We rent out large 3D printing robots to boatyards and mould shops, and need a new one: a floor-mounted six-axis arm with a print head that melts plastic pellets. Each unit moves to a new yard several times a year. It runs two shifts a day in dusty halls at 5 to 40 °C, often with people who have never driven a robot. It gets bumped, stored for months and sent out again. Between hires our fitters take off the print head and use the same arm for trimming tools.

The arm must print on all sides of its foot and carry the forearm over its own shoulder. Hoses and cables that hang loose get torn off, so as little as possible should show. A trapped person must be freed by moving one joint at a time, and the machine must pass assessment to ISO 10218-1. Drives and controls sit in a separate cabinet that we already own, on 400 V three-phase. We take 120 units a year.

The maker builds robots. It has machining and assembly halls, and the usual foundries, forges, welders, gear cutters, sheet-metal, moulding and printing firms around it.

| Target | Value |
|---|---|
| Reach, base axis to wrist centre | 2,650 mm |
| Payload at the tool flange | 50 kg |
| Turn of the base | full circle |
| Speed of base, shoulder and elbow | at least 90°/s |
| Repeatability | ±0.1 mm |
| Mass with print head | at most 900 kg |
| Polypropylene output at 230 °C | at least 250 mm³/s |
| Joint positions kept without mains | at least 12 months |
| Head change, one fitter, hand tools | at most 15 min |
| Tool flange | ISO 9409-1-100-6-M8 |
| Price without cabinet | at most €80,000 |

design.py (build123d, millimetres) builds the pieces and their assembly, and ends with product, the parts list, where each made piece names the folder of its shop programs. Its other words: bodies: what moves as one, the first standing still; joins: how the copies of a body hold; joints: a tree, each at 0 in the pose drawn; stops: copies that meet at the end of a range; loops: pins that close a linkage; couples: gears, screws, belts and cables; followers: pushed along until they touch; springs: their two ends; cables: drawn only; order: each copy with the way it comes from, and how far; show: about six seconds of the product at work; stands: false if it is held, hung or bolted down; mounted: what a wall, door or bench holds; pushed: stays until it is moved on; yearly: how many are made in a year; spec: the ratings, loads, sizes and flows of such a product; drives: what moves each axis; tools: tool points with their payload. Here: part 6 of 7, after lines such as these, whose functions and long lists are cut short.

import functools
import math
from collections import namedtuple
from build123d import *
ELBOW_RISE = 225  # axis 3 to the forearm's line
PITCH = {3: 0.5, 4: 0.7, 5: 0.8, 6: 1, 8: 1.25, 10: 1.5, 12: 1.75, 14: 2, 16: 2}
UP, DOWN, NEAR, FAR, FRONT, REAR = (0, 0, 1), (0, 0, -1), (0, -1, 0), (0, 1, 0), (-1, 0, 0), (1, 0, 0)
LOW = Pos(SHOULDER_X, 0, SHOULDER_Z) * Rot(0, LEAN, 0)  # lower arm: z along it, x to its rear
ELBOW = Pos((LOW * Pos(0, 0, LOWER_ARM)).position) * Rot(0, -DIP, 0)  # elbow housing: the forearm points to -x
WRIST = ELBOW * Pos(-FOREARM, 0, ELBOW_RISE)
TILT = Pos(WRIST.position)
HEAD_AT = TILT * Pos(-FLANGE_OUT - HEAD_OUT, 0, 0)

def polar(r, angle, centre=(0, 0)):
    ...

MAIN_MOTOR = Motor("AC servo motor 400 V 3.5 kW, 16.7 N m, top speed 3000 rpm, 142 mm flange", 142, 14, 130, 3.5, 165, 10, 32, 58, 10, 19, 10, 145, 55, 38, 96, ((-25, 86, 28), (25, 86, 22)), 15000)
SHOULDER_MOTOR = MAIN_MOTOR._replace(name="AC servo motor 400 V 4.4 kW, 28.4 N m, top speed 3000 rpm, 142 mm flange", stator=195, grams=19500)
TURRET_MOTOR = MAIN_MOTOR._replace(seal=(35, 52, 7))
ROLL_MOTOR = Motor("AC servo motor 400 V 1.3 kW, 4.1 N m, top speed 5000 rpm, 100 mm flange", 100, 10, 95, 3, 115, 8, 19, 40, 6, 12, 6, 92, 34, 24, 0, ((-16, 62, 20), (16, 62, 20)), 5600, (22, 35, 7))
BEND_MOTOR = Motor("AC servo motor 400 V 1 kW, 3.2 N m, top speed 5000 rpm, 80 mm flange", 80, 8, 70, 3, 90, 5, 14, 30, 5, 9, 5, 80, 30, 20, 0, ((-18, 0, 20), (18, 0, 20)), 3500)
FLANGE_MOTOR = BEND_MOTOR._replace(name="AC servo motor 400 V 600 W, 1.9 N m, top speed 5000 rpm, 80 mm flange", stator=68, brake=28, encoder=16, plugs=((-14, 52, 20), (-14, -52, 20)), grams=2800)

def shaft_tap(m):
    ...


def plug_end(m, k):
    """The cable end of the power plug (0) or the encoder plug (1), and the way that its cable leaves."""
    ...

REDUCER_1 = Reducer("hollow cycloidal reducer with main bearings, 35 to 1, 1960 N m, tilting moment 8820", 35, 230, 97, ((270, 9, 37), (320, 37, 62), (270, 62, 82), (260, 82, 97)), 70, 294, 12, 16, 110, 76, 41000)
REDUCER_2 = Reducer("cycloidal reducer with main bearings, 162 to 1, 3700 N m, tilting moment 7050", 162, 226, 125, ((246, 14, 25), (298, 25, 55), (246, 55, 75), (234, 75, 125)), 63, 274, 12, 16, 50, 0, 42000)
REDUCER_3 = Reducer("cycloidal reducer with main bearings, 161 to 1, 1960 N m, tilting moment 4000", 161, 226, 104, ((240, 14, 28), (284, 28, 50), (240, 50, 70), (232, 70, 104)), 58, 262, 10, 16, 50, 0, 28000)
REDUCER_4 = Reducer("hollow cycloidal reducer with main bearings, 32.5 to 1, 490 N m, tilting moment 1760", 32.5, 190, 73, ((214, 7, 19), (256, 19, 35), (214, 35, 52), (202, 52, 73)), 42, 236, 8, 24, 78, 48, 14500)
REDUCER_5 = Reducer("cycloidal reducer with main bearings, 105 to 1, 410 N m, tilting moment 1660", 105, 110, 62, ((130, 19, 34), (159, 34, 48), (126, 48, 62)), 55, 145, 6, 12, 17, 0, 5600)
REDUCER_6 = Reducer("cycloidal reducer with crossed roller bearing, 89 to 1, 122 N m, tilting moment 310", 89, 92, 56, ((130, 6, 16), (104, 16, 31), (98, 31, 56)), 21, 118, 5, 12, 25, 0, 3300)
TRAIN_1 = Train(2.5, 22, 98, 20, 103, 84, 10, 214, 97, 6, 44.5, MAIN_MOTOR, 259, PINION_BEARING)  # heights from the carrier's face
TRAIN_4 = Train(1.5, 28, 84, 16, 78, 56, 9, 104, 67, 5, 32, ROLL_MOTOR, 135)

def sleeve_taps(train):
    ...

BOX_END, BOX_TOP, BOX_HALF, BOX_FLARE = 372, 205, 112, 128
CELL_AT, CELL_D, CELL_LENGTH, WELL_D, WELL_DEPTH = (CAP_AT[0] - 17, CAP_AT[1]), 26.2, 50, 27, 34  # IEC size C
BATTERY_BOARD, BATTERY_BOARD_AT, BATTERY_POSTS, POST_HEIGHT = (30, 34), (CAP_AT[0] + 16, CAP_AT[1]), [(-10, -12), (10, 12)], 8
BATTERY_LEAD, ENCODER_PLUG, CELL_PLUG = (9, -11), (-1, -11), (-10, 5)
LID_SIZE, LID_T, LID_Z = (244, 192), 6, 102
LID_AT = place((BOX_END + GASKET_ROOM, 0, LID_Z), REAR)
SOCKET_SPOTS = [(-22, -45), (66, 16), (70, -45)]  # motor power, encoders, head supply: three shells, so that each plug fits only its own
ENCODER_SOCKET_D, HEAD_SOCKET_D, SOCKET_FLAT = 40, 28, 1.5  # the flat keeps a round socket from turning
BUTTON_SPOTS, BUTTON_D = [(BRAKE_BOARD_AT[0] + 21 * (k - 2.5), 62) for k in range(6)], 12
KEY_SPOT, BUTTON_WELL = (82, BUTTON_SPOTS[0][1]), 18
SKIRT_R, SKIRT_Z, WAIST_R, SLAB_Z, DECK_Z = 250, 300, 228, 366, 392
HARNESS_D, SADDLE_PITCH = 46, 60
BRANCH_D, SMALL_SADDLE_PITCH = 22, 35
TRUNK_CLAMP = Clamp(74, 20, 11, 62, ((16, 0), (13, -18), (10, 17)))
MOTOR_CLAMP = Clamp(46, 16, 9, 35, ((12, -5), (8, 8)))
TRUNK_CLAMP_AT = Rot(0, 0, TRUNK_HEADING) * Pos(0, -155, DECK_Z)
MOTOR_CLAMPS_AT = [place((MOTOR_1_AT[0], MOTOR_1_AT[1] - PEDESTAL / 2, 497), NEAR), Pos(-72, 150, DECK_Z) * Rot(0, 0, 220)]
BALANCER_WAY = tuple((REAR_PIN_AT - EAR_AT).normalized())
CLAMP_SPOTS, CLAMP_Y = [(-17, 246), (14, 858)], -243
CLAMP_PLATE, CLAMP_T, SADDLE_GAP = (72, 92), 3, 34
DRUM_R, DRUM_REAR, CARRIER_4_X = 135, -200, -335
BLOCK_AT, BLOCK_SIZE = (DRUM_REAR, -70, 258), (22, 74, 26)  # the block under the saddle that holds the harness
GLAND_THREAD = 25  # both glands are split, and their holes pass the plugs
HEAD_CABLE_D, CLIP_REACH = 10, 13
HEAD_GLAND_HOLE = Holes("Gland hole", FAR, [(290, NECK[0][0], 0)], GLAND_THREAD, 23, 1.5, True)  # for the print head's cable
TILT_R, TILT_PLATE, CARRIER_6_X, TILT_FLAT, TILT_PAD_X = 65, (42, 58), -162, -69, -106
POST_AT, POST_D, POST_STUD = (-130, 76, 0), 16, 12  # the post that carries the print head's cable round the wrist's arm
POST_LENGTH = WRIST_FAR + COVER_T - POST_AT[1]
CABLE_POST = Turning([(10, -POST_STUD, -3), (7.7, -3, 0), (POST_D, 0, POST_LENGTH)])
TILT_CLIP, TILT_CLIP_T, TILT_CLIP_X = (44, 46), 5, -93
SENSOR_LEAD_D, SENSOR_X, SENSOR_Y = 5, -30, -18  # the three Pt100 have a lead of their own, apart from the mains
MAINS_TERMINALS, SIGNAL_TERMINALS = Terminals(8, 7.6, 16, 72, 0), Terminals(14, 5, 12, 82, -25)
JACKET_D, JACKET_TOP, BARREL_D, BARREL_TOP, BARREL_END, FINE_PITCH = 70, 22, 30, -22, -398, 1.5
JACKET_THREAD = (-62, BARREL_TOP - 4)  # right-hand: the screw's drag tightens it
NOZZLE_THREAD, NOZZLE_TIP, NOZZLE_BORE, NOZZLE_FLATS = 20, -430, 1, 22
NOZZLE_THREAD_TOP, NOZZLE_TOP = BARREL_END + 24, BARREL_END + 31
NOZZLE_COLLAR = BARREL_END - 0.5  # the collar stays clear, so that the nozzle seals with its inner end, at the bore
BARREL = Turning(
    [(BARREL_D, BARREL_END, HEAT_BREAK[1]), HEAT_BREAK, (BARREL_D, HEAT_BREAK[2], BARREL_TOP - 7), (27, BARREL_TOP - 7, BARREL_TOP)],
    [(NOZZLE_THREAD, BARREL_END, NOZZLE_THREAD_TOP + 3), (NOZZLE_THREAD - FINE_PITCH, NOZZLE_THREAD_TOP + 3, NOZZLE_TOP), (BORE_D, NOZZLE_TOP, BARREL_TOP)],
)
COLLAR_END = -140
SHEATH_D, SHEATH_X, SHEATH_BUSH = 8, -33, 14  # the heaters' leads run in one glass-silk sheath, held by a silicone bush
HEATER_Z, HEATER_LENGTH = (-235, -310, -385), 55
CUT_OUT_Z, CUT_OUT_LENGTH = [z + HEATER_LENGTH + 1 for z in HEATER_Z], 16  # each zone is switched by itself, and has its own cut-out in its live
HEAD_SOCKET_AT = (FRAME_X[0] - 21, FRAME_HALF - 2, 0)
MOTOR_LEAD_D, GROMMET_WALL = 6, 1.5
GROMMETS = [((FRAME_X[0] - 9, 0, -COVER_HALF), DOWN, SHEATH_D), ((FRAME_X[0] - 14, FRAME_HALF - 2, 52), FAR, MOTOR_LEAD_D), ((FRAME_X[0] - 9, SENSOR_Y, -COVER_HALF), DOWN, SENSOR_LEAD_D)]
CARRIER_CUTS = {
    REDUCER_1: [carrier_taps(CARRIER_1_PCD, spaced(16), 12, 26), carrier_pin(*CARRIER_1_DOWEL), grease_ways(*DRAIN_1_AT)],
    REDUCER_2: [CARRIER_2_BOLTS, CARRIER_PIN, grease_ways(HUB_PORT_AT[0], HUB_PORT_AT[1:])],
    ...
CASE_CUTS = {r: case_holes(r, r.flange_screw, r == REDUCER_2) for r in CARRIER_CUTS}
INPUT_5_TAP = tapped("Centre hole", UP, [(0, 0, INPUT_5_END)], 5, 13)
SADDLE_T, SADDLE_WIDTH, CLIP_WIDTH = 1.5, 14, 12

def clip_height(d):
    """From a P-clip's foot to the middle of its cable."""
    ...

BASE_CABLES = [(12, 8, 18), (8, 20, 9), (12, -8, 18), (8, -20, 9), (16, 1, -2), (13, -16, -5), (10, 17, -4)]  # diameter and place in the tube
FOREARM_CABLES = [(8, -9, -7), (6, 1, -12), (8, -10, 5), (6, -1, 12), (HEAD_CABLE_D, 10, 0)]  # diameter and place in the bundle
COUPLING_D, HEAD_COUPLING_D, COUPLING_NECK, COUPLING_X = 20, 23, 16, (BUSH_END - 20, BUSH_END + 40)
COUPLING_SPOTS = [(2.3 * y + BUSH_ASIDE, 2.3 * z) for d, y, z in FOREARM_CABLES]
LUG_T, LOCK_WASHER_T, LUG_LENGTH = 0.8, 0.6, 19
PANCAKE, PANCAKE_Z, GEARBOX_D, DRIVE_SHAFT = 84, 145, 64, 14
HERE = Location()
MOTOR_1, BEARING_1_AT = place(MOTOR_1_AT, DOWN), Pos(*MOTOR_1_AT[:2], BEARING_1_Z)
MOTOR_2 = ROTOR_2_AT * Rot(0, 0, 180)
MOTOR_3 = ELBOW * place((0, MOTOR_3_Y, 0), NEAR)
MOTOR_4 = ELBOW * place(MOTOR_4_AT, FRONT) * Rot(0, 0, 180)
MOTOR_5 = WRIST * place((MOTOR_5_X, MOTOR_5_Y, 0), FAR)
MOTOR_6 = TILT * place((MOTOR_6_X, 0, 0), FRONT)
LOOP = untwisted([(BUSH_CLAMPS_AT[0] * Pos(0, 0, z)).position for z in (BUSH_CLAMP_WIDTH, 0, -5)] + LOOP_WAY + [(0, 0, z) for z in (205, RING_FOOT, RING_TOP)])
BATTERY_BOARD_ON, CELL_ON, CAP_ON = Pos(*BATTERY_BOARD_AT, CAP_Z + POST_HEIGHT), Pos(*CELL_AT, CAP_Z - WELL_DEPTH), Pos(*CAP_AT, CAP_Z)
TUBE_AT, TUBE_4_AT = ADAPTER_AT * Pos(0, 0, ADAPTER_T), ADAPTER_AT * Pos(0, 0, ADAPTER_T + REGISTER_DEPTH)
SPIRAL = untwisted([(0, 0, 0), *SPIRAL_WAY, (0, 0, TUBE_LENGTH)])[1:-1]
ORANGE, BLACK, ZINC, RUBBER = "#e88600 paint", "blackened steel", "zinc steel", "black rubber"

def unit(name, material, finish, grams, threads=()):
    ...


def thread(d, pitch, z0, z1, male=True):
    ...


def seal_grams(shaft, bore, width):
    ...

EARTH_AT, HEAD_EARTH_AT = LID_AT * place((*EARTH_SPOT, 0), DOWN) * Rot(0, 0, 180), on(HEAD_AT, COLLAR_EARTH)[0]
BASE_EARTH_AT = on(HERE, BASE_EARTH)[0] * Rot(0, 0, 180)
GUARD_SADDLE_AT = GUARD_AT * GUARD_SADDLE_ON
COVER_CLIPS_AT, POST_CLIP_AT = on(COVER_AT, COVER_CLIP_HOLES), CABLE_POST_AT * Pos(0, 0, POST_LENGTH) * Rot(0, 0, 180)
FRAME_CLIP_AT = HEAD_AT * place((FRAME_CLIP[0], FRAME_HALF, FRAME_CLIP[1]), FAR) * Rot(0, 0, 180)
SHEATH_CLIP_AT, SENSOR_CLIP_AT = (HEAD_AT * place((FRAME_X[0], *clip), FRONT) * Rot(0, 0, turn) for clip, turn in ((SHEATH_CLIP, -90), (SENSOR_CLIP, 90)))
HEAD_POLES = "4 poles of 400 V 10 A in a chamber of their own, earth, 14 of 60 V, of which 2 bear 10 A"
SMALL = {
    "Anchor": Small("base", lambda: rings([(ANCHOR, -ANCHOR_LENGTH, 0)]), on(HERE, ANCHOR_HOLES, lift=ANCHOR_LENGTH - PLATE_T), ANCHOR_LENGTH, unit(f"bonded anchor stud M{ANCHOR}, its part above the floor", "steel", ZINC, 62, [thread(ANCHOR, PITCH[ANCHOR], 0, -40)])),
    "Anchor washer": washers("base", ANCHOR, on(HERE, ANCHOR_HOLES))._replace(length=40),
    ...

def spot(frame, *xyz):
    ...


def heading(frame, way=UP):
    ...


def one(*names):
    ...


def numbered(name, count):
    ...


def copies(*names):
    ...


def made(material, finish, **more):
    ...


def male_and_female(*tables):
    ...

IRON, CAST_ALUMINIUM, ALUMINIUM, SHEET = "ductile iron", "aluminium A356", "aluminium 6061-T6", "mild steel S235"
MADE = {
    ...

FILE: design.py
    "Stop pin": made("steel C45", ZINC),
    "Stop pivot": made("alloy steel 42CrMo4", BLACK),
    "Connector plate": made(ALUMINIUM, "aluminium"),
    "Lid gasket": made("rubber NBR", RUBBER),
    "Button guard": made("PA12", "black plastic"),
    "Bush clamp half": made("PA12", "black plastic"),
    "Brake board": made("FR4", "green"),
    "Battery board": made("FR4", "green"),
    "Battery cap": made("PA12", "black plastic"),
    "Wheel 1": made("case-hardening steel 16MnCr5", "ground steel"),
    "Pinion 1": made("case-hardening steel 16MnCr5", "ground steel"),
    "Turret": made(IRON, ORANGE),
    "Striker": made("steel C45", ORANGE),
    "Harness guard": made(SHEET, "black paint"),
    "Trunk clamp half": made("PA12", "black plastic"),
    "Motor clamp half": made("PA12", "black plastic"),
    "Balancer bracket": made(IRON, ORANGE),
    "Rear pin": made("alloy steel 42CrMo4", "ground steel"),
    "Front pin": made("alloy steel 42CrMo4", "ground steel"),
    "Keeper": made(SHEET, ORANGE),
    "Pivot cap": made("steel C45", BLACK),
    "Lower arm": made(IRON, ORANGE),
    "Clamp plate": made(SHEET, "black paint"),
    "Elbow housing": made(IRON, ORANGE),
    "Harness block": made(ALUMINIUM, "black anodised"),
    "Wheel 4": made("case-hardening steel 16MnCr5", "ground steel"),
    "Pinion 4": made("case-hardening steel 16MnCr5", "ground steel"),
    "Adapter ring": made("steel C45", ORANGE),
    "Cable tube 4": made("steel C45", "ground steel"),
    "Forearm tube": made(IRON, ORANGE),
    "Wrist housing": made(CAST_ALUMINIUM, ORANGE),
    "Input cap": made(ALUMINIUM, "aluminium"),
    "Motor plate": made(SHEET, ZINC),
    "Belt cover": made("aluminium 5052-H32", ORANGE),
    "Cable plate": made(SHEET, "black paint"),
    "Tilting body": made(IRON, ORANGE),
    "Wrist clip": made(SHEET, "black paint"),
    "Cable post": made("steel C45", ZINC, threads=[thread(10, PITCH[10], *CABLE_POST.outside[0][1:])]),
    "Tool flange": made("alloy steel 42CrMo4", ORANGE),
    "Head adapter": made(ALUMINIUM, "black anodised"),
    "Head plate": made(ALUMINIUM, "black anodised"),
    "Nut bar": made(SHEET, ZINC),
    "Head mount": made("PA12", "#26282b plastic"),
    "Head frame": made("PA12", "#9b9c9c plastic"),
    "Head cover": made("PA12", "#26282b plastic"),
    "Hopper": made("PA12", "#d5d6d4 plastic"),
    "Cooling jacket": made(ALUMINIUM, "dark grey anodised", threads=[thread(BARREL_D, FINE_PITCH, *JACKET_THREAD, False)]),
    "Bearing housing": made(ALUMINIUM, "black anodised"),
    "Spindle": made("steel C45", "steel"),
    "Extruder screw": made("alloy steel 42CrMo4", "steel"),
    "Shroud collar": made("stainless steel 303", "stainless steel"),
    "Barrel": made("alloy steel 42CrMo4", "steel", threads=[thread(BARREL_D, FINE_PITCH, JACKET_THREAD[0] - 3, BARREL_TOP - 7), thread(NOZZLE_THREAD, FINE_PITCH, *BARREL.inside[0][1:], False)]),
    "Nozzle": made("alloy steel 42CrMo4", BLACK, threads=[thread(NOZZLE_THREAD, FINE_PITCH, NOZZLE_COLLAR + 3, NOZZLE_THREAD_TOP)]),
    "Shroud half": made("stainless steel 304", "stainless steel"),
}


def motor_pieces(n, m):
    name = f"{m.name}, with {'FKM shaft seal, ' if m.seal else ''}24 V holding brake and multi-turn absolute encoder"
    return {
        f"Motor {n} stator": unit(name, "steel and copper", "black paint", 0.58 * m.grams),
        f"Motor {n} rotor": unit(name, "steel", "steel", 0.24 * m.grams, shaft_tap(m).threads()),
        f"Motor {n} brake": unit(name, "steel and copper", "black paint", 0.14 * m.grams),
        f"Motor {n} encoder": unit(name, "aluminium", "black paint", 0.04 * m.grams),
        **({f"Motor {n} shaft seal": unit(name, "rubber FKM", RUBBER, seal_grams(*m.seal))} if m.seal else {}),
    }


def reducer_pieces(n, r, finish, *input_holes):
    return {
        f"Reducer {n} case": unit(r.name, "steel", finish, 0.24 * r.grams, CASE_CUTS[r].threads()),
        f"Reducer {n} carrier": unit(r.name, "steel", BLACK, 0.73 * r.grams, male_and_female(*CARRIER_CUTS[r])),
        f"Reducer {n} input": unit(r.name, "steel", "ground steel", 0.03 * r.grams, male_and_female(*input_holes)),
    }


GAS_SPRING = "gas spring balancer, 12 kN, 140 mm stroke, bushed eyes for 25 mm pins, with its charging valve and bellows"
SCREW_DRIVE = "flat servo gear motor 48 V 200 W, 3000 rpm, with driver, encoder and planetary gearbox, 50 to 1, 26 N m"
THRUST_BEARING = "single-direction thrust ball bearing, bore 25, outside 42, height 11, 18 kN"
FAN = "axial fan 30 x 30 x 10 with brushless motor, 24 V 1 W, 7 m3/h, with speed signal"
PINION_BALL_BEARING = "deep groove ball bearing 6009, bore 45, outside 75, width 16"
# The input bearing of axis 5 lies on the dry side of its lip seal, and both its rings are pressed
INPUT_BALL_BEARING = "deep groove ball bearing 6003-2RS C3, greased for life, bore 17, outside 35, width 10"
BOUGHT = {
    **motor_pieces(1, TURRET_MOTOR), **motor_pieces(2, SHOULDER_MOTOR), **motor_pieces(3, MAIN_MOTOR),
    **motor_pieces(4, ROLL_MOTOR), **motor_pieces(5, BEND_MOTOR), **motor_pieces(6, FLANGE_MOTOR),
    **reducer_pieces(1, REDUCER_1, ORANGE, sleeve_taps(TRAIN_1)), **reducer_pieces(2, REDUCER_2, BLACK), **reducer_pieces(3, REDUCER_3, BLACK),
    **reducer_pieces(4, REDUCER_4, ORANGE, sleeve_taps(TRAIN_4)), **reducer_pieces(5, REDUCER_5, BLACK, INPUT_5_TAP), **reducer_pieces(6, REDUCER_6, ORANGE),
    "Power socket": unit("heavy-duty rectangular socket, size 24B, 690 V, modules with 4 poles of 70 A, 6 of 40 A, 12 of 16 A and earth", "aluminium and PC", "grey paint", 330),
    "Base socket": unit("circular signal socket, keyed, jam nut M40 with a flat, 32 poles, 60 V 5 A", "aluminium", "nickel", 120, [thread(ENCODER_SOCKET_D, 1.5, 0, -16)]),
    "Battery": unit("lithium thionyl chloride cell ER26500, 3.6 V 8.5 Ah, sleeved, with leads and plug", "steel", "#5b3f8c plastic", 53),
    "Pinion bearing outer ring": unit(PINION_BALL_BEARING, "bearing steel 100Cr6", "ground steel", 140),
    "Pinion bearing inner ring": unit(PINION_BALL_BEARING, "bearing steel 100Cr6", "ground steel", 105),
    "Brake button": unit("sealed membrane push button 12 mm, momentary, 24 V 2 A", "stainless steel 304", "stainless steel", 6, [thread(BUTTON_D, 0.75, 0, -12)]),
    "Key switch": unit("key switch 12 mm, spring return to off, 24 V 5 A", "brass", "nickel", 12, [thread(BUTTON_D, 0.75, 0, -12)]),
    "Warning label": unit("self-adhesive warning label 88 x 58", "PVC", "#e6c319 plastic", 2),
    "Balancer cylinder": unit(GAS_SPRING, "steel", "black paint", 10500),
    "Balancer rod": unit(GAS_SPRING, "steel", BLACK, 4700),
    "Balancer bellows": unit(GAS_SPRING, "rubber", RUBBER, 150),
    "Input bearing outer ring": unit(INPUT_BALL_BEARING, "bearing steel 100Cr6", "ground steel", 22),
    "Input bearing inner ring": unit(INPUT_BALL_BEARING, "bearing steel 100Cr6", "ground steel", 17),
    "Pulley": unit("timing pulley HTD 5M, 30 teeth, 15 mm belt, bore 14, keyed, short hub", "aluminium 6061", "aluminium", 85),
    "Driven pulley": unit("timing pulley HTD 5M without flanges, 30 teeth, 15 mm belt, bore 14, keyed, short hub", "aluminium 6061", "aluminium", 80),
    "Belt": unit("timing belt HTD 5M, 15 wide, endless, 560 long, 112 teeth", "rubber", RUBBER, 32),
    "Elbow gland": unit("split 90 degree conduit fitting M25 x 1.5 for a 22 mm sleeve", "PA6", "black plastic", 28, [thread(GLAND_THREAD, 1.5, 0, -10)]),
    "Head socket": unit(f"circular hybrid socket with earthed shell, keyed, jam nut M28 with a flat: {HEAD_POLES}", "brass", "nickel", 70, [thread(HEAD_SOCKET_D, 1, 0, -16)]),
    "Terminal block": unit(f"finger-safe screw terminal block with fixing ears and bridges, {MAINS_TERMINALS.poles} poles, 2.5 mm2, 450 V 24 A", "PA6", "white plastic", 24),
    "Signal terminal block": unit(f"finger-safe screw terminal block with fixing ears, {SIGNAL_TERMINALS.poles} poles, 1.5 mm2, 160 V 10 A", "PA6", "grey plastic", 20),
    "Fan frame": unit(FAN, "PBT", "black plastic", 5),
    "Fan rotor": unit(FAN, "PBT", "black plastic", 3),
    "Thrust bearing housing washer": unit(THRUST_BEARING, "bearing steel 100Cr6", "ground steel", 22.2),
    "Thrust bearing shaft washer": unit(THRUST_BEARING, "bearing steel 100Cr6", "ground steel", 37.8),
    "Screw drive case": unit(SCREW_DRIVE, "aluminium and steel", "aluminium", 1000),
    "Screw drive output": unit(SCREW_DRIVE, "steel", "steel", 250),
    "Band heater": unit("clamp-on mica band heater 30 x 55, 230 V 250 W, with Pt100 sensor and earth tag", "stainless steel 304", "stainless steel", 95),
    "Cut-out": unit("clamp-on thermal cut-out, opens at 300 C, 250 V 10 A", "stainless steel 304", "stainless steel", 22),
}


def motor(n):
    return one(*[name for part in ("stator", "brake", "encoder", "shaft seal") if (name := f"Motor {n} {part}") in BOUGHT])


def reducer(n):
    return one(f"Reducer {n} case", f"Reducer {n} carrier", f"Reducer {n} input")


BODIES = {
    "base": one("Base"),
    "stop lever": one("Stop lever", "Stop pin"),
    "turret": one("Turret", "Striker", "Harness guard", "Reducer 1 case", "Reducer 2 case", "Balancer bracket", "Rear pin", "Pinion bearing outer ring") + numbered("Keeper", 2) + motor(1) + motor(2)
    + numbered("Trunk clamp half", 2) + numbered("Motor clamp half", 4),
    "input 1": one("Reducer 1 input", "Wheel 1"),
    "rotor 1": one("Motor 1 rotor", "Pinion 1", "Pinion bearing inner ring"),
    "rotor 2": one("Motor 2 rotor", "Reducer 2 input"),
    "lower arm": one("Lower arm", "Reducer 2 carrier", "Reducer 3 carrier", "Front pin", "Pivot cap") + numbered("Clamp plate", 2),
    "cylinder": one("Balancer cylinder", "Balancer bellows"),
    "rod": one("Balancer rod"),
    "elbow": one("Elbow housing", "Harness block", "Reducer 3 case", "Reducer 4 case") + motor(3) + motor(4),
    "rotor 3": one("Motor 3 rotor", "Reducer 3 input"),
    "input 4": one("Reducer 4 input", "Wheel 4"),
    "rotor 4": one("Motor 4 rotor", "Pinion 4"),
    "forearm": one("Reducer 4 carrier", "Adapter ring", "Cable tube 4", "Forearm tube", "Wrist housing", "Reducer 5 case", "Input cap", "Input bearing outer ring", "Belt", "Motor plate", "Belt cover", "Cable plate", "Elbow gland") + motor(5),
    "input 5": one("Reducer 5 input", "Input bearing inner ring", "Driven pulley"),
    "rotor 5": one("Motor 5 rotor", "Pulley"),
    "tilting body": one("Tilting body", "Reducer 5 carrier", "Wrist clip", "Cable post", "Reducer 6 case") + motor(6),
    "rotor 6": one("Motor 6 rotor", "Reducer 6 input"),
    "flange": one("Reducer 6 carrier", "Tool flange", "Head adapter", "Head plate", "Head mount", "Head frame", "Head cover", "Head socket", "Terminal block", "Signal terminal block", "Hopper", "Cooling jacket", "Fan frame", "Bearing housing")
    + one("Thrust bearing housing washer", "Screw drive case", "Shroud collar", "Barrel", "Nozzle") + numbered("Cut-out", 3) + numbered("Band heater", 3) + numbered("Shroud half", 2) + numbered("Nut bar", 2),
    "screw": one("Spindle", "Extruder screw", "Screw drive output", "Thrust bearing shaft washer"),
    "fan": one("Fan rotor"),
}


def hinge(name, parent, body, frame, *limits, way=UP, **more):
    return {"name": name, "type": "hinge", "on": parent, "moves": body, "at": spot(frame, 0, 0, 0), "axis": heading(frame, way), **({"range": list(limits)} if limits else {}), **more}


def geared(n, follower, r, sign=1):
    return {"follows": follower, "drive": f"axis {n}", "ratio": sign * r.ratio, "between": one(f"Reducer {n} input", f"Reducer {n} carrier"), "unit": True}


def spur(n, train):
    return {"follows": f"rotor {n}", "drive": f"input {n}", "ratio": -train.wheel / train.pinion, "between": one(f"Pinion {n}", f"Wheel {n}")}


def drive(n, rated, peak, speed):
    return {"joint": f"axis {n}", "by": one(f"Motor {n} stator", f"Motor {n} rotor"), "rated": rated, "peak": peak, "speed": speed, "brake": True}


def put(names, way, travel, frame=HERE, **more):
    return {"put": names, "from": heading(frame, way), "travel": travel, **more}


def fit(*names, extra=6):
    """Steps that bring small parts in along their own axes."""
    steps = []
    for name in names:
        ways = {}
        for copy, at in zip(copies(name), SMALL[name].places):
            ways.setdefault(tuple(heading(at)), []).append(copy)
        steps += [{"put": group, "from": list(way), "travel": SMALL[name].length + extra} for way, group in ways.items()]
    return steps


def fit_from_aside(name, centre):
    """Fasteners that lie between two walls: each comes in from outside a centre line, then along its axis."""
    steps = []
    for copy, at in zip(copies(name), SMALL[name].places):
        axis, out = Vector(heading(at)), at.position - centre.position
        steps.append({"put": [copy], "path": [spot(HERE, *axis * (SMALL[name].length + 12)), spot(HERE, *(out - axis * out.dot(axis)).normalized() * 80)]})
    return steps


def seal(name, way, frame=HERE):
    return put(copies(name), way, 70, frame)


def group(name, *steps):
    return {"group": name, "steps": list(steps)}


def stretch_on(name):
    return {"put": copies(name), "in_place": "opened"}


def whole_motor(n):
    return motor(n) + one(f"Motor {n} rotor")


# The robot is built on trestles, open from below, and anchored last; each gear room is filled with grease as it is shut
ORDER = [
    {"put": one("Base")},
    *fit("Base earth washer", "Base earth lug", "Base earth plain washer", "Base earth screw", "Brake battery"),
    {"put": copies("Brake battery screw"), "path": [[0, 0, -60], [250, 0, 0]]},  # in by the rear door and up past the battery
    *fit("Ring dowel", "Battery board post"),
    put(one("Battery board"), UP, 60), *fit("Battery board screw"), put(one("Battery"), UP, 60), put(one("Battery cap"), UP, 60), *fit("Battery cap screw"),
    group("reducer 1", {"put": reducer(1)}, stretch_on("Case 1 O-ring"), *fit("Carrier 1 O-ring", "Drain 1 O-ring"), put(one("Wheel 1"), UP, 40), *fit("Wheel 1 screw")),
    group("pinion 1", {"put": one("Pinion 1")}, put(one("Pinion bearing outer ring", "Pinion bearing inner ring"), UP, 140)),
    group("drive 1", {"put": whole_motor(1)}, put(["@pinion 1"], DOWN, 70), *fit("Pinion 1 screw")),
    group(
        "turret", {"put": one("Turret")}, seal("Lip seal 1", DOWN), *fit("Case 1 dowel"), put(["@reducer 1"], DOWN, 120), *fit("Case 1 screw"), seal("Motor 1 O-ring", UP), put(["@drive 1"], UP, 200), *fit("Motor 1 screw"),
        *fit("Striker dowel", "Striker diamond dowel"), put(one("Striker"), DOWN, 30), *fit("Striker screw", "Turret plug", "Shoulder buffer"),
    ),
    put(one("Base ring"), UP, 60), *fit("Ring screw", "Carrier 1 dowel", "Drain 1 plug"),
    put(["@turret"], UP, 120), *fit("Carrier 1 screw"),
    group("tube 1", {"put": one("Cable tube 1")}, stretch_on("Cable tube 1 O-ring")),
    put(["@tube 1"], DOWN, 200), *fit("Cable tube 1 screw"), {"put": ["Tube mouth-1"], "path": [[0, 0, 230], [450, 0, 0]]}, put(["Tube mouth-2"], DOWN, 70),
    *[put([half], UP, 40) for half in numbered("Trunk clamp half", 2)], *[put([half], way, 40) for half, way in zip(numbered("Motor clamp half", 4), (NEAR, NEAR, UP, UP))], *fit("Trunk clamp screw", "Motor clamp screw"),
    group("stop", {"put": one("Stop lever")}, put(one("Stop pin"), UP, 60)),
    *fit("Stop buffer"), put(["@stop"], UP, 130), put(one("Stop pivot"), UP, 90),
    group("reducer 2", {"put": reducer(2)}, stretch_on("Case 2 O-ring"), *fit("Carrier 2 O-ring")),
    group("lower arm", {"put": one("Lower arm")}, *fit("Hub dowel", "Disc dowel"), put(["@reducer 2"], FAR, 80), *fit("Carrier 2 screw", "Arm plug", "Arm buffer")),
    *fit("Case 2 dowel"), put(["@lower arm"], NEAR, 420), *fit("Case 2 screw"), seal("Lip seal 2", FAR), seal("Motor 2 O-ring", FAR), put(whole_motor(2), FAR, 180), *fit("Motor 2 screw", "Barrel plug"),
    # The balancer is pinned empty, when its rod slides by hand. It is charged with nitrogen last, and let down before a pin or the bracket comes off.
    group("balancer", {"put": one("Balancer cylinder", "Balancer rod", "Balancer bellows")}, put(copies("Bellows clip"), BALANCER_WAY, 360)),
    {"put": ["@balancer"], "path": [[0, 0, -24], spot(HERE, *Vector(BALANCER_WAY) * -800)]},
    put(one("Front pin"), NEAR, 200), put(one("Pivot cap"), NEAR, 30), *fit("Pivot cap screw"),
    *fit("Bracket dowel", "Bracket diamond dowel"), put(one("Balancer bracket"), REAR, 120), *fit("Bracket screw"),
    put(one("Rear pin"), NEAR, 150), put(["Keeper-1"], NEAR, 60), put(["Keeper-2"], FAR, 60), *fit("Near keeper screw", "Far keeper screw"),
    group("reducer 3", {"put": reducer(3)}, stretch_on("Case 3 O-ring"), *fit("Carrier 3 O-ring")),
    group("reducer 4", {"put": reducer(4)}, stretch_on("Case 4 O-ring"), *fit("Carrier 4 O-ring", "Outlet 4 O-ring"), put(one("Wheel 4"), REAR, 40, ELBOW), *fit("Wheel 4 screw")),
    group("drive 4", {"put": whole_motor(4)}, put(one("Pinion 4"), FRONT, 60, ELBOW), *fit("Pinion 4 screw")),
    group(
        "elbow", {"put": one("Elbow housing")}, *fit("Case 3 dowel", "Case 4 dowel"), put(["@reducer 3"], NEAR, 190), *fit("Case 3 screw"), seal("Lip seal 4", FRONT, ELBOW), put(["@reducer 4"], FRONT, 90, ELBOW), *fit("Case 4 screw"),
        seal("Motor 4 O-ring", REAR, ELBOW), put(["@drive 4"], REAR, 120, ELBOW), *fit("Motor 4 screw"), seal("Lip seal 3", FAR), seal("Motor 3 O-ring", FAR), put(whole_motor(3), FAR, 180), *fit("Motor 3 screw"),
        *fit("Drum plug", "Elbow plug", "Elbow buffer"), put(one("Harness block"), NEAR, 120), put(copies("Elbow saddle"), NEAR, 120), *fit("Elbow saddle screw"),
    ),
    put(["@elbow"], FAR, 200), *fit("Carrier 3 screw", "Carrier 3 bolt"),
    group("tube 4", {"put": one("Cable tube 4")}, stretch_on("Cable tube 4 O-ring")),
    group("adapter ring", {"put": one("Adapter ring")}, *fit("Carrier 4 dowel", "Adapter dowel")),
    put(["@adapter ring"], FRONT, 40, ELBOW), *fit("Carrier 4 screw", "Outlet 4 plug"), put(["@tube 4"], FRONT, 180, ELBOW), *fit("Cable tube 4 screw"),
    group("forearm tube", {"put": one("Forearm tube")}, *fit("Wrist dowel")),
    put(["@forearm tube"], FRONT, 40, ELBOW), *fit_from_aside("Tube screw", TUBE_AT), *fit("Calibration screw", "Calibration sleeve", "Front calibration screw"),
    group("input cap", {"put": one("Input cap")}, seal("Lip seal 5", FAR), put(one("Input bearing outer ring", "Input bearing inner ring"), FAR, 30)),
    # The ram bears on both rings of the bearing, and the input stands on the anvil
    group("reducer 5", {"put": reducer(5)}, stretch_on("Case 5 O-ring"), put(["@input cap"], FAR, 90), *fit("Carrier 5 cap", "Outlet 5 O-ring")),
    group(
        "drive 5", {"put": whole_motor(5)}, put(one("Motor plate"), FAR, 50), *fit("Motor 5 screw"), put(one("Pulley"), FAR, 40), *fit("Motor pulley washer", "Motor pulley screw"),
    ),
    group("reducer 6", {"put": reducer(6)}, stretch_on("Case 6 O-ring")),
    group("tilting body", {"put": one("Tilting body")}, *fit("Carrier 5 dowel", "Case 6 dowel")),
    group("tool flange", {"put": one("Tool flange")}, *fit("Carrier 6 dowel", "Tool dowel")),
    group("cable plate", {"put": one("Cable plate")}, put(one("Elbow gland"), NEAR, 30), *fit("Gland nut")),
    group("belt cover", {"put": one("Belt cover")}, *fit("Cover clip", "Cover clip screw", "Cover clip nut")),

    group(
        "wrist", {"put": one("Wrist housing")}, *fit("Case 5 dowel", "Neck screw"), put(["@reducer 5"], FAR, 130), *fit("Case 5 screw", "Inlet 5 plug"),
        {"put": copies("Input key"), "path": [spot(HERE, *Vector(heading(WRIST, REAR)) * 6), [0, 60, 0]]}, put(one("Driven pulley"), FAR, 50), *fit("Driven pulley washer", "Driven pulley screw"), put(["@drive 5"], FAR, 220),
        {"put": one("Belt"), "in_place": "wound"},  # endless: it is hooked over the motor's pulley, slid onto the plain one, then tensioned in the plate's slots
        *fit("Motor plate washer", "Motor plate screw"), put(["@belt cover"], FAR, 20), *fit("Belt cover screw"), put(["@tilting body"], NEAR, 170), *fit("Carrier 5 screw", "Wrist plug"),
        put(one("Cable post"), FAR, 120), *fit("Post clip", "Post clip screw"),
        put(["@reducer 6"], FRONT, 120), *fit("Case 6 screw"), put(copies("Lip seal 6"), REAR, 30), put(copies("Motor 6 O-ring"), REAR, 30),
        {"put": whole_motor(6), "path": [[36, 0, 0], [0, -200, 0]]}, {"put": copies("Motor 6 screw"), "path": [[124, 0, 0], [0, -200, 0]]},  # axis 5 is swung square to drive these
        put(["@tool flange"], FRONT, 30), *fit("Carrier 6 screw"), put(one("Wrist clip"), NEAR, 30), *fit("Wrist clip screw", "Small saddle", "Small saddle screw"), put(copies("Cable bush"), REAR, 30, WRIST), *fit("Wrist coupling", "Head coupling"),
    ),
    put(["@wrist"], FRONT, 70, ELBOW), *fit_from_aside("Rear wrist screw", TUBE_AT), *fit("Wrist screw", "Head cable gland"), put(["@cable plate"], NEAR, 40), *fit("Cable plate screw"),
    group("guard", {"put": one("Harness guard")}, *fit("Guard saddle", "Guard saddle screw", "Guard saddle nut")),
    put(numbered("Clamp plate", 2), NEAR, 20), *fit("Saddle", "Saddle screw"), put(["@guard"], NEAR, 40), *fit("Guard screw"),
    group("harness clamp", {"put": ["Bush clamp half-2"]}, put(copies("Base cable bush"), UP, 50), put(["Bush clamp half-1"], UP, 50), *fit("Bush clamp screw", "Bush clamp nut")),
    group(
        "lid", {"put": one("Connector plate")}, put(one("Power socket", "Base socket", "Key switch") + ["Head socket-2"] + numbered("Brake button", 6), REAR, 40),
        *fit("Power socket screw", "Socket nut", "Supply socket nut", "Button nut", "Earth washer", "Earth lug", "Earth plain washer", "Earth screw", "Brake board post"),
        put(one("Brake board"), FRONT, 40), *fit("Brake board screw"), put(one("Lid gasket"), FRONT, 50), put(one("Button guard"), REAR, 30),
        *fit("Button guard screw", "Bush post", "Bush post screw"), put(["@harness clamp"], FRONT, 30), *fit("Bush clamp washer", "Bush clamp fixing screw"),
    ),
    put(["@lid"], REAR, 170), *fit("Lid screw"), put(one("Warning label"), NEAR, 60),
    group("frame", {"put": one("Head frame")}, *fit("Insert", "Collar sleeve"), *[{"put": [bar], "path": [[-20, 0, 0], [0, 100, 0]]} for bar in numbered("Nut bar", 2)]),
    group("screw", {"put": one("Spindle")}, put(one("Extruder screw"), DOWN, 40), *fit("Cross pin"), put(one("Thrust bearing shaft washer", "Thrust bearing housing washer"), UP, 30)),
    group("cover", {"put": one("Head cover")}, put(one("Head socket"), FAR, 40), *fit("Head socket nut", "Sheath grommet", "Sensor grommet", "Motor lead grommet", "Cover insert", "Cover front screw")),
    group(
        "head", {"put": one("Head plate")}, *fit("Mount dowel"), put(one("Head mount"), FRONT, 40), *fit("Frame dowel"), put(["@frame"], FRONT, 20), *fit("Mount washer", "Mount screw"),
        {"put": one("Cooling jacket"), "path": [[0, 0, 19], [0, 100, 0]]}, put(one("Shroud collar"), DOWN, 30),
        *fit("Collar screw", "Sheath bush", "Sensor bush", "Head earth washer", "Head earth lug", "Head earth screw"), put(one("Hopper"), FAR, 100), *fit("Hopper screw", "Frame clip", "Frame clip screw"),
        put(one("Fan frame", "Fan rotor"), NEAR, 40), *fit("Fan screw"), put(one("Barrel"), DOWN, 130), *fit("Barrel set screw"),
        *[put([band], DOWN, z - BARREL_END + 80) for z, *zone in zip(HEATER_Z, numbered("Cut-out", 3), numbered("Band heater", 3)) for band in zone], put(one("Nozzle"), DOWN, 35),
        put(["@screw"], UP, 490), put(one("Bearing housing"), UP, 40), *fit("Housing screw"), put(one("Screw drive case", "Screw drive output"), UP, 40), *fit("Gearbox screw"),
        put(["Shroud half-1"], REAR, 60), put(["Shroud half-2"], FRONT, 60), *fit("Shroud screw"),
        put(one("Terminal block", "Signal terminal block"), FRONT, 30), *fit("Terminal screw", "Sheath clip", "Sheath clip screw", "Sensor clip", "Sensor clip screw"),
        put(["@cover"], FRONT, 60), *fit("Head cover screw"),
    ),
    group("head adapter", {"put": one("Head adapter")}, *fit("Head dowel")),
    put(["@head adapter"], FRONT, 30), *fit("Tool screw", "Adapter screw"), put(["@head"], FRONT, 40), *fit("Head screw", extra=200),
    *fit_from_aside("Anchor", HERE), *fit_from_aside("Anchor washer", HERE), *fit_from_aside("Anchor nut", HERE),
]


def cable(d, *runs, finish=RUBBER):
    """A cable through runs of points, each run on a body and in a frame."""
    way = [(body, (frame * Pos(p)).position) for body, frame, *points in runs for p in points]
    ahead = [(b - a).normalized() for (_, a), (_, b) in zip(way, way[1:])]
    return {"d": d, "finish": finish, "through": [[body, spot(HERE, *p), heading(HERE, a + b)] for (body, p), a, b in zip(way, ahead[:1] + ahead, ahead + ahead[-1:])]}


def ogee(start, end, way):
    """Points of two like arcs that lead aside, from one line along a way to another."""
    start, end, way = Vector(start), Vector(end), Vector(way)
    ahead = (end - start).dot(way)
    aside = end - start - way * ahead
    sweep = 2 * math.atan2(aside.length, ahead)
    r = ahead / 2 / math.sin(sweep)
    arc = [(way * math.sin(sweep * k / 3) + aside.normalized() * (1 - math.cos(sweep * k / 3))) * r for k in range(3)]
    return [start + p for p in arc] + [end - p for p in reversed(arc)]


def up_the_base(socket, k, top):
    """From a socket of the base through the bush, round the loop and up axis 1."""
    (u, v), (d, x, y) = SOCKET_SPOTS[socket], BASE_CABLES[k]
    loop = [(frame * Pos(x, y)).position for frame in LOOP]
    start = (BOX_END - (18 if socket else 14), u + SOCKET_TAILS[k][0], LID_Z + v + SOCKET_TAILS[k][1])
    return ("base", HERE, *ogee(start, loop[0] + (4, 0, 0), FRONT), *loop), ("turret", HERE, (x, y, top - 25))


def to_motor_1(k):
    (d, x, y), run = BASE_CABLES[k], through_clamp(MOTOR_CLAMP, MOTOR_CLAMPS_AT[0], k, 1)
    rise = ogee((x, y, MOTOR_CABLE_TOP), (run[1] * Pos(run[2])).position, UP)
    return *up_the_base(k, k, MOTOR_CABLE_TOP), ("turret", HERE, *rise[:-1]), run, into_plug("turret", MOTOR_1, MAIN_MOTOR, k)


def to_the_sleeve(k, aside, above):
    """A trunk bends over the tube's mouth and down to the deck, 10 clear of the balancer at its lowest; from its clamp it leaves by the window for its place in the sleeve."""
    (d, x, y), u = BASE_CABLES[4 + k], TRUNK_CLAMP.grooves[k][1]
    x, y, z = (TRUNK_CLAMP_AT.inverse() * Pos(x, y, TRUNK_TOP)).position
    crest = (y - TRUNK_BEND, z)
    trough = polar(2 * TRUNK_BEND, TRUNK_SWEEP, crest)
    over = [polar(TRUNK_BEND, TRUNK_SWEEP * step / 5, crest) for step in range(6)] + [polar(TRUNK_BEND, angle, trough) for angle in (300, 282)]
    height = GUARD_SLEEVE[2] + above
    climb = height - DECK_Z - TRUNK_CLAMP.height
    out = [(*polar(WINDOW_BEND + u + (aside - u) * angle / 90, -angle, WINDOW_TURN), height - climb * (1 - angle / 90) ** 2 * WINDOW_RISE) for angle in range(10, 91, 20)]
    return (
        *up_the_base(k, 4 + k, TRUNK_TOP), ("turret", TRUNK_CLAMP_AT, *[(x + (u - x) * step / 7, *p) for step, p in enumerate(over)]),
        through_clamp(TRUNK_CLAMP, TRUNK_CLAMP_AT, k), ("turret", HERE, *out),
    )


def through_clip(body, clip, d=HEAD_CABLE_D, way=1):
    return body, clip, *[(way * x, -CLIP_REACH, clip_height(d)) for x in (-CLIP_WIDTH / 2 - 2, 0, CLIP_WIDTH / 2 + 2)]


def through_clamp(clamp, at, groove, way=-1):
    return "turret", at, *[(clamp.grooves[groove][1], way * y, clamp.height) for y in (-clamp.width / 2, 0, clamp.width / 2)]


def into_plug(body, at, m, k, lead=30):
    end, way = plug_end(m, k)
    return body, at, tuple(Vector(end) + Vector(way) * lead), end


def through_the_forearm(k):
    """From the sleeve's end through axis 4 to its coupling, with the spiral's whole length to twist in."""
    d, y, z = FOREARM_CABLES[k]
    return (
        ("elbow", ELBOW, (-150 + y, -30, 268 + z), (-138 + y, 8, 260 + z), (-152, 17 + y, 238 + z), (-178, 4 + y, 227 + z), (-202, y, ELBOW_RISE + z), (-372, y, ELBOW_RISE + z)),
        ("forearm", TUBE_AT, *[(frame * Pos(y, -z)).position for frame in SPIRAL]),
        ("forearm", WRIST, *[(x, *COUPLING_SPOTS[k]) for x in (COUPLING_X[1] + 20, COUPLING_X[1], COUPLING_X[1] - 10)]),
    )


def from_coupling(k):
    return "forearm", WRIST, *[(x, *COUPLING_SPOTS[k]) for x in (COUPLING_X[0] + 10, COUPLING_X[0])]


def in_the_head(d, *points, finish=RUBBER):
    return cable(d, ("flange", HEAD_AT, *points), finish=finish)


def heater_leads(band, cut_out):
    """A zone's live goes through its cut-out to its band, and the neutral back into the sheath; its Pt100 joins the sensor lead."""
    box, switch = band + HEATER_LENGTH - 10, cut_out + 9
    return [
        in_the_head(2.5, (SHEATH_X, 2, switch + 20), (SHEATH_X + 2, 4, switch + 8), (-25, 4, switch), finish=LEAD),
        in_the_head(2.5, (-22, -7, switch), (-22, -10.5, (switch + box) / 2), (-22, -7, box), finish=LEAD),
        in_the_head(2.5, (SHEATH_X, 2, box + 20), (SHEATH_X + 1, 4, box + 8), (-28, 4, box), finish=LEAD),
        in_the_head(2, (SENSOR_X, SENSOR_Y, box + 14), (SENSOR_X + 1, SENSOR_Y + 3, box + 2), (-25, -7, box - 6), finish=LEAD),
    ]


SLEEVE, LEAD, EARTH = "#cfd2d4 plastic", "white plastic", "green-yellow plastic"
SLEEVE_Y, GUARD_SLEEVE = CLAMP_Y - CLAMP_T - HARNESS_D / 2, tuple((GUARD_SADDLE_AT * Pos(0, 0, HARNESS_D / 2)).position)
BRANCH_Y = TILT_FLAT - TILT_CLIP_T - BRANCH_D / 2
TRUNK_BEND, TRUNK_SWEEP, TRUNK_TOP, MOTOR_CABLE_TOP = 56, 138, 384, 404
WINDOW_BEND, WINDOW_RISE = 68, 0.8
WINDOW_TURN = (GUARD_SLEEVE[0] - 4, GUARD_SLEEVE[1] + WINDOW_BEND)
SOCKET_TAILS = [(8, -5), (-1, -11), (-6, 3), (-12, 7), (26, 3), (4, 5), (0, -3)]  # where each cable of axis 1 leaves its socket
THROUGH_SADDLE = [(DRUM_REAR + BLOCK_SIZE[2] + HARNESS_D / 2, BLOCK_AT[1] + dy, BLOCK_AT[2]) for dy in (-14, 14)]
THROUGH_CLAMPS = [[(x, SLEEVE_Y, z + dz) for dz in (-28, 28)] for x, z in CLAMP_SPOTS]
GLAND_X, COVER_BEND = HEAD_GLAND_HOLE.at[0][0], 40
NECK_BEND = COUPLING_X[0] - GLAND_X
OUT_OF_THE_NECK = [(*polar(NECK_BEND, angle, (COUPLING_X[0], COUPLING_SPOTS[-1][0] + NECK_BEND)), 0) for angle in (265, 240, 210, 180)] + [(GLAND_X, y, 0) for y in (50, 100, 140)]
OUT_OF_THE_NECK += [(*polar(COVER_BEND, angle, (GLAND_X - COVER_BEND, 152)), 0) for angle in (0, 30, 60, 90)]
# Between the post and the head the cable is a self-retracting coil, which stretches round the mount as axis 6 turns
COIL_R, COIL_X, COIL_TURNS, COIL_PITCH = 32, -192, 6, 18
COIL = [
    (x, POST_AT[1] + POST_LENGTH + clip_height(HEAD_CABLE_D) - COIL_PITCH * k / 8, z)
    for k in range(8 * COIL_TURNS + 1) for x, z in [polar(COIL_R, 270 - 45 * k, (COIL_X, COIL_R - CLIP_REACH))]
]
# The cabinet, with six servo drives, heater relays, a fuse for each rail and the two-channel stop circuit, is left out; its stop button drops the drives' contactor and the brakes.
# Rails, by the base's sockets; all inside the sleeves:
#   socket 1: 400 V three-phase from each drive, 10, 14, 10, 4, 3 and 2 A rated for motors 1 to 6 (peaks three times that), with earth; 24 V 5 A for the six brakes, by way of the brake board, whose buttons are fed through the key switch, and from the brake battery when the cabinet is dead
#   socket 2: 5 V 0.9 A and a serial pair for each of the six encoders; with the cabinet off, the 3.6 V cell keeps their turn counts for 19 months at 0.1 mA each
#   socket 3, mains chamber: three lives of 230 V 1.1 A, each from its own relay and 2 A fuse through its own cut-out to one band heater; one neutral and earth; all behind a 30 mA breaker
#   socket 3, signal poles: three Pt100 inputs, each of which rules its zone's relay; 48 V 6 A and the screened bus of the screw drive, which is barred while the barrel is cold; 24 V for the fan, without whose speed signal the heaters stay off
# Motors 1 and 2 have a power and an encoder cable each from the sockets. The other leads run as three trunks in the sleeve to the elbow, where those of motors 3 and 4 leave them.
CABLES = [
    *[cable(BASE_CABLES[k][0], *to_motor_1(k)) for k in (0, 1)],
    cable(
        12, *up_the_base(0, 2, MOTOR_CABLE_TOP), ("turret", HERE, (-8, 18, 404), (-11, 29, 433), (-19, 56, 449), (-30, 86, 442), (-43, 116, 414)), through_clamp(MOTOR_CLAMP, MOTOR_CLAMPS_AT[1], 0),
        ("turret", HERE, (-104, 182, 412), (-145, 186, 452), (-173, 188, 502)), into_plug("turret", MOTOR_2, SHOULDER_MOTOR, 0, 85),
    ),
    cable(
        8, *up_the_base(1, 3, MOTOR_CABLE_TOP), ("turret", HERE, (-20, 9, 404), (-23, 20, 432), (-32, 48, 447), (-42, 78, 439), (-54, 108, 414)), through_clamp(MOTOR_CLAMP, MOTOR_CLAMPS_AT[1], 1),
        ("turret", HERE, (-118, 172, 406), (-180, 176, 445), (-222, 178, 498)), into_plug("turret", MOTOR_2, SHOULDER_MOTOR, 1, 85),
    ),
    *[cable(TRUNK_CLAMP.grooves[k][0], *to_the_sleeve(k, aside, above)) for k, (aside, above) in enumerate(((1, -5), (-14, 0), (15, 0)))],
    cable(
        HARNESS_D,
        ("turret", HERE, *[(GUARD_SLEEVE[0] + x, *GUARD_SLEEVE[1:]) for x in (14, -10)], (-86, -260, 392), (-151, -280, 358), (-210, -282, 378), (-238, -276, 442)),
        ("lower arm", LOW, (42, -272, -88), (16, -270, -8), (4, -269, 101), *THROUGH_CLAMPS[0], (-10, -272, 340), (5, -266, 432), (12, -262, 532), (5, -262, 648), (0, -270, 750), *THROUGH_CLAMPS[1], (52, -270, 935), (83, -272, 985), (69, -275, 1037), (19, -275, 1074)),
        ("elbow", ELBOW, (-45, -274, 50), (-100, -262, 122), (-140, -200, 190), (-152, -135, 244), *THROUGH_SADDLE, (-150, -28, 266)),
        finish=SLEEVE,
    ),
    cable(12, ("elbow", ELBOW, (-142, -30, 256), (-112, 12, 222), (-66, 18, 190), (-30, 45, 140)), into_plug("elbow", MOTOR_3, MAIN_MOTOR, 0, 45)),
    cable(8, ("elbow", ELBOW, (-136, -30, 266), (-100, 12, 236), (-40, 16, 200), (18, 45, 140)), into_plug("elbow", MOTOR_3, MAIN_MOTOR, 1, 45)),
    cable(9, ("elbow", ELBOW, (-160, -30, 274), (-178, 15, 290), (-180, 50, 292)), into_plug("elbow", MOTOR_4, ROLL_MOTOR, 0, 25)),
    cable(7, ("elbow", ELBOW, (-150, -30, 280), (-186, 20, 300), (-186, 76, 298)), into_plug("elbow", MOTOR_4, ROLL_MOTOR, 1, 25)),
    *[cable(d, *through_the_forearm(k)) for k, (d, y, z) in enumerate(FOREARM_CABLES)],
    cable(8, from_coupling(0), ("forearm", WRIST, (262, -26, -22), (205, -52, -16)), into_plug("forearm", MOTOR_5, BEND_MOTOR, 0, 20)),
    cable(6, from_coupling(1), ("forearm", WRIST, (264, -20, -10), (238, -48, -4)), into_plug("forearm", MOTOR_5, BEND_MOTOR, 1, 18)),
    cable(8, from_coupling(2), ("forearm", WRIST, (262, -26, 16), (222, -52, 14), (216, -76, 10), (213, -98, 10), (184, -102, 10))),
    cable(6, from_coupling(3), ("forearm", WRIST, (262, -30, 6), (226, -58, 2), (216, -78, 1), (212, -99, 1), (184, -102, 1))),
    cable(BRANCH_D, ("forearm", WRIST, (200, -102, 6), (170, -102, 7), (120, -100, 18), (84, -97, 26)), ("tilting body", TILT, (46, -95, 26), (20, -92, 3), (-22, -87, -1), (-66, BRANCH_Y, 5), (-92, BRANCH_Y, 5)), finish=SLEEVE),
    cable(8, ("tilting body", TILT, (-50, BRANCH_Y + 4, 0), (-68, -66, -26), (-62, -40, -49)), into_plug("tilting body", MOTOR_6, FLANGE_MOTOR, 0, 24), finish=LEAD),
    cable(6, ("tilting body", TILT, (-50, BRANCH_Y + 4, 8), (-68, -66, 30), (-62, -40, 49)), into_plug("tilting body", MOTOR_6, FLANGE_MOTOR, 1, 24), finish=LEAD),
    cable(
        HEAD_CABLE_D, from_coupling(4), ("forearm", WRIST, *OUT_OF_THE_NECK),
        *[through_clip("forearm", clip, way=-1) for clip in COVER_CLIPS_AT], ("forearm", WRIST, (60, 203, 0), (0, 222, 0)), ("tilting body", TILT, (-64, 203, -10)),
        through_clip("tilting body", POST_CLIP_AT), ("tilting body", TILT, *COIL), through_clip("flange", FRAME_CLIP_AT),
        ("flange", HEAD_AT, (12, 66, -5), (0, 92, -4), (-8, 120, -3), (-35, 133, -2), (-61, 120, -1), *[(HEAD_SOCKET_AT[0], y, HEAD_SOCKET_AT[2]) for y in (96, 62)]),
    ),
    in_the_head(5, (-67, 20, -5), (-66, 12, -5), (-62, 4, -5)),
    in_the_head(6, (-73, 20, 4), (-75, 0, 4), (-72, -14, 4), (-62, -25, 4)),
    in_the_head(MOTOR_LEAD_D, (-63, -25, 28), (-65, -19, 44), (-64, -2, 52), (-62, 22, 52), (-62, 44, 52), (-62, 52, 52), (-58, 68, 60), (-47, 72, 80), (-22, 64, 115), (-4, 56, 150), (0, PANCAKE / 2, 157)),
    *[in_the_head(1.2, (-57, -31, 10 + 3 * dz), (-55, -35, 10 + 2 * dz), (-49, -36, 10 + dz), (-39, -36, 10 + dz), (-18, -35, 11 + dz), (-10 + dz, -35, 5), finish=finish) for dz, finish in ((0, "red plastic"), (1.5, RUBBER), (-1.5, "yellow plastic"))],
    cable(
        SENSOR_LEAD_D, ("flange", HEAD_AT, (-62, -25, -6), (-65, -23, -18), (-63, -19, -32), (-55, -18, -42)), through_clip("flange", SENSOR_CLIP_AT, SENSOR_LEAD_D),
        ("flange", HEAD_AT, *[(GROMMETS[2][0][0], SENSOR_Y, z) for z in (-78, -84)], (-44, SENSOR_Y, -105), *[(SENSOR_X, SENSOR_Y, z) for z in (-126, -133, COLLAR_END, HEATER_Z[-1] + 58)]), finish=LEAD,
    ),
    cable(
        SHEATH_D, ("flange", HEAD_AT, (-65, 0, -20), (-63, 0, -33)), through_clip("flange", SHEATH_CLIP_AT, SHEATH_D, -1),
        ("flange", HEAD_AT, *[(GROMMETS[0][0][0], 0, z) for z in (-78, -84)], (-45, 0, -105), *[(SHEATH_X, 0, z) for z in (-127, -133, COLLAR_END, HEATER_Z[-1] + 60)]), finish=LEAD,
    ),
    in_the_head(2.5, (SHEATH_X, 2, -156), (-33, 14, -155), (-30, 28, -145), (-LUG_LENGTH, 31, -143), finish=EARTH),
    *[lead for zone in zip(HEATER_Z, CUT_OUT_Z) for lead in heater_leads(*zone)],
    *[cable(3, ("base", LID_AT, (x, y, LID_T - 23), (x, y - 8, -34), (x, 42, -30), (x, 40, -POST_HEIGHT - 8))) for x, y in BUTTON_SPOTS],
    cable(4, ("base", LID_AT, (*KEY_SPOT, LID_T - 23), (78, 56, -38), (50, 42, -54), (0, 32, -54), (-20, 29, -42), (-24, 29, -POST_HEIGHT - 12))),
    cable(4, ("base", HERE, (266, 8, 166), (280, 10, 160), (298, 13, 153), (320, 15, 148), (340, 15, 143)), ("base", LID_AT, (15, 30, -POST_HEIGHT - 12))),
    cable(7, ("base", LID_AT, (-25, 2, -POST_HEIGHT - 12), (-32, -2, -44), (-48, -18, -56), (-57, -38, -43), (-58, -45, -16))),
    cable(4, ("base", EARTH_AT, (-LUG_LENGTH, 0, 3), (-LUG_LENGTH - 9, 0, 13)), ("base", LID_AT, (66, 52, -34), (34, 20, -46), (22, -30, -42), (18, -45, -16)), finish=EARTH),
    cable(4, ("base", BASE_EARTH_AT, (-LUG_LENGTH, 0, 3), (-LUG_LENGTH - 20, 0, 8)), ("base", LID_AT, (60, 64, -80), (71, 66, -34)), ("base", EARTH_AT, (-LUG_LENGTH - 9, 0, 12), (-LUG_LENGTH, 0, 3)), finish=EARTH),
    cable(2, ("base", BATTERY_BOARD_ON, (*ENCODER_PLUG, 7), (5, -11, 7), *[(*BATTERY_LEAD, z) for z in (1, -8, -26)]), ("base", HERE, (268, -72, 158), (282, -20, 146), (318, 50, 138), (BOX_END - 18, 62, 132))),
    cable(2, ("base", CELL_ON, (5, 0, CELL_LENGTH + 1), (13, 3, CELL_LENGTH + 1.4)), ("base", BATTERY_BOARD_ON, (*CELL_PLUG, 8)), finish="red plastic"),
]

# The dowels that are driven into each piece
DOWELS_OF = {
    "Base": ["Ring"],
    "Base ring": ["Carrier 1"],
    "Turret": ["Case 1", "Case 2", "Striker", "Striker diamond", "Bracket", "Bracket diamond"],
    "Lower arm": ["Hub", "Disc"],
    "Elbow housing": ["Case 3", "Case 4"],
    "Adapter ring": ["Carrier 4", "Adapter"],
    "Forearm tube": ["Wrist"],
    "Wrist housing": ["Case 5"],
    "Tilting body": ["Carrier 5", "Case 6"],
    "Tool flange": ["Carrier 6", "Tool"],
    "Head adapter": ["Head"],
    "Head plate": ["Mount"],
    "Head mount": ["Frame"],
}

product = {
    "name": "Six-axis arm with pellet print head",
    "yearly": 120,
    "pieces": {**{name: {"folder": name.lower().replace(" ", "_"), **entry} for name, entry in MADE.items()}, **BOUGHT, **{name: small.entry for name, small in SMALL.items()}},
    "bodies": {body: names + copies(*[name for name, small in SMALL.items() if small.body == body]) for body, names in BODIES.items()},
    "joins": [
        [*one("Stop pin", "Stop lever"), "press"],
        [*one("Warning label", "Base"), "glue"],
        *[[*one(f"Lip seal {n}", housing), "press"] for n, housing in enumerate(("Turret", "Turret", "Elbow housing", "Elbow housing", "Input cap", "Tilting body"), 1)],
        [*one("Carrier 5 cap", "Reducer 5 carrier"), "press"],
        [*one("Cable bush", "Wrist housing"), "press"],
        [*one("Cross pin", "Spindle"), "press"],
        [*one("Thrust bearing shaft washer", "Spindle"), "glue"],  # bearing retaining compound
        [*one("Input bearing outer ring", "Input cap"), "press"],
        [*one("Input bearing inner ring", "Reducer 5 input"), "press"],
        *[[insert, "Head frame-1", "press"] for insert in copies("Insert")],  # they are melted in
        [*one("Cover insert", "Head cover"), "press"],
        *[[band, "Barrel-1", "clamp"] for band in numbered("Band heater", 3) + numbered("Cut-out", 3)],
        [*one("Stop pivot", "Base"), "press"],
        *[[dowel, *one(piece), "press"] for piece, names in DOWELS_OF.items() for name in names for dowel in copies(f"{name} dowel")],
        *[[coupling, "Cable bush-1", "press"] for coupling in copies("Wrist coupling", "Head coupling")],
        [*one("Pinion bearing inner ring", "Pinion 1"), "press"],
        *[[mouth, "Cable tube 1-1", "press"] for mouth in copies("Tube mouth")],
        [*one("Base cable bush", "Bush clamp half"), "clamp"],
        [*one("Bellows clip", "Balancer bellows"), "clamp"],
        *[[sleeve, "Head frame-1", "press"] for sleeve in copies("Collar sleeve")],
        *[[bush, "Shroud collar-1", "press"] for bush in copies("Sheath bush", "Sensor bush")],
    ],
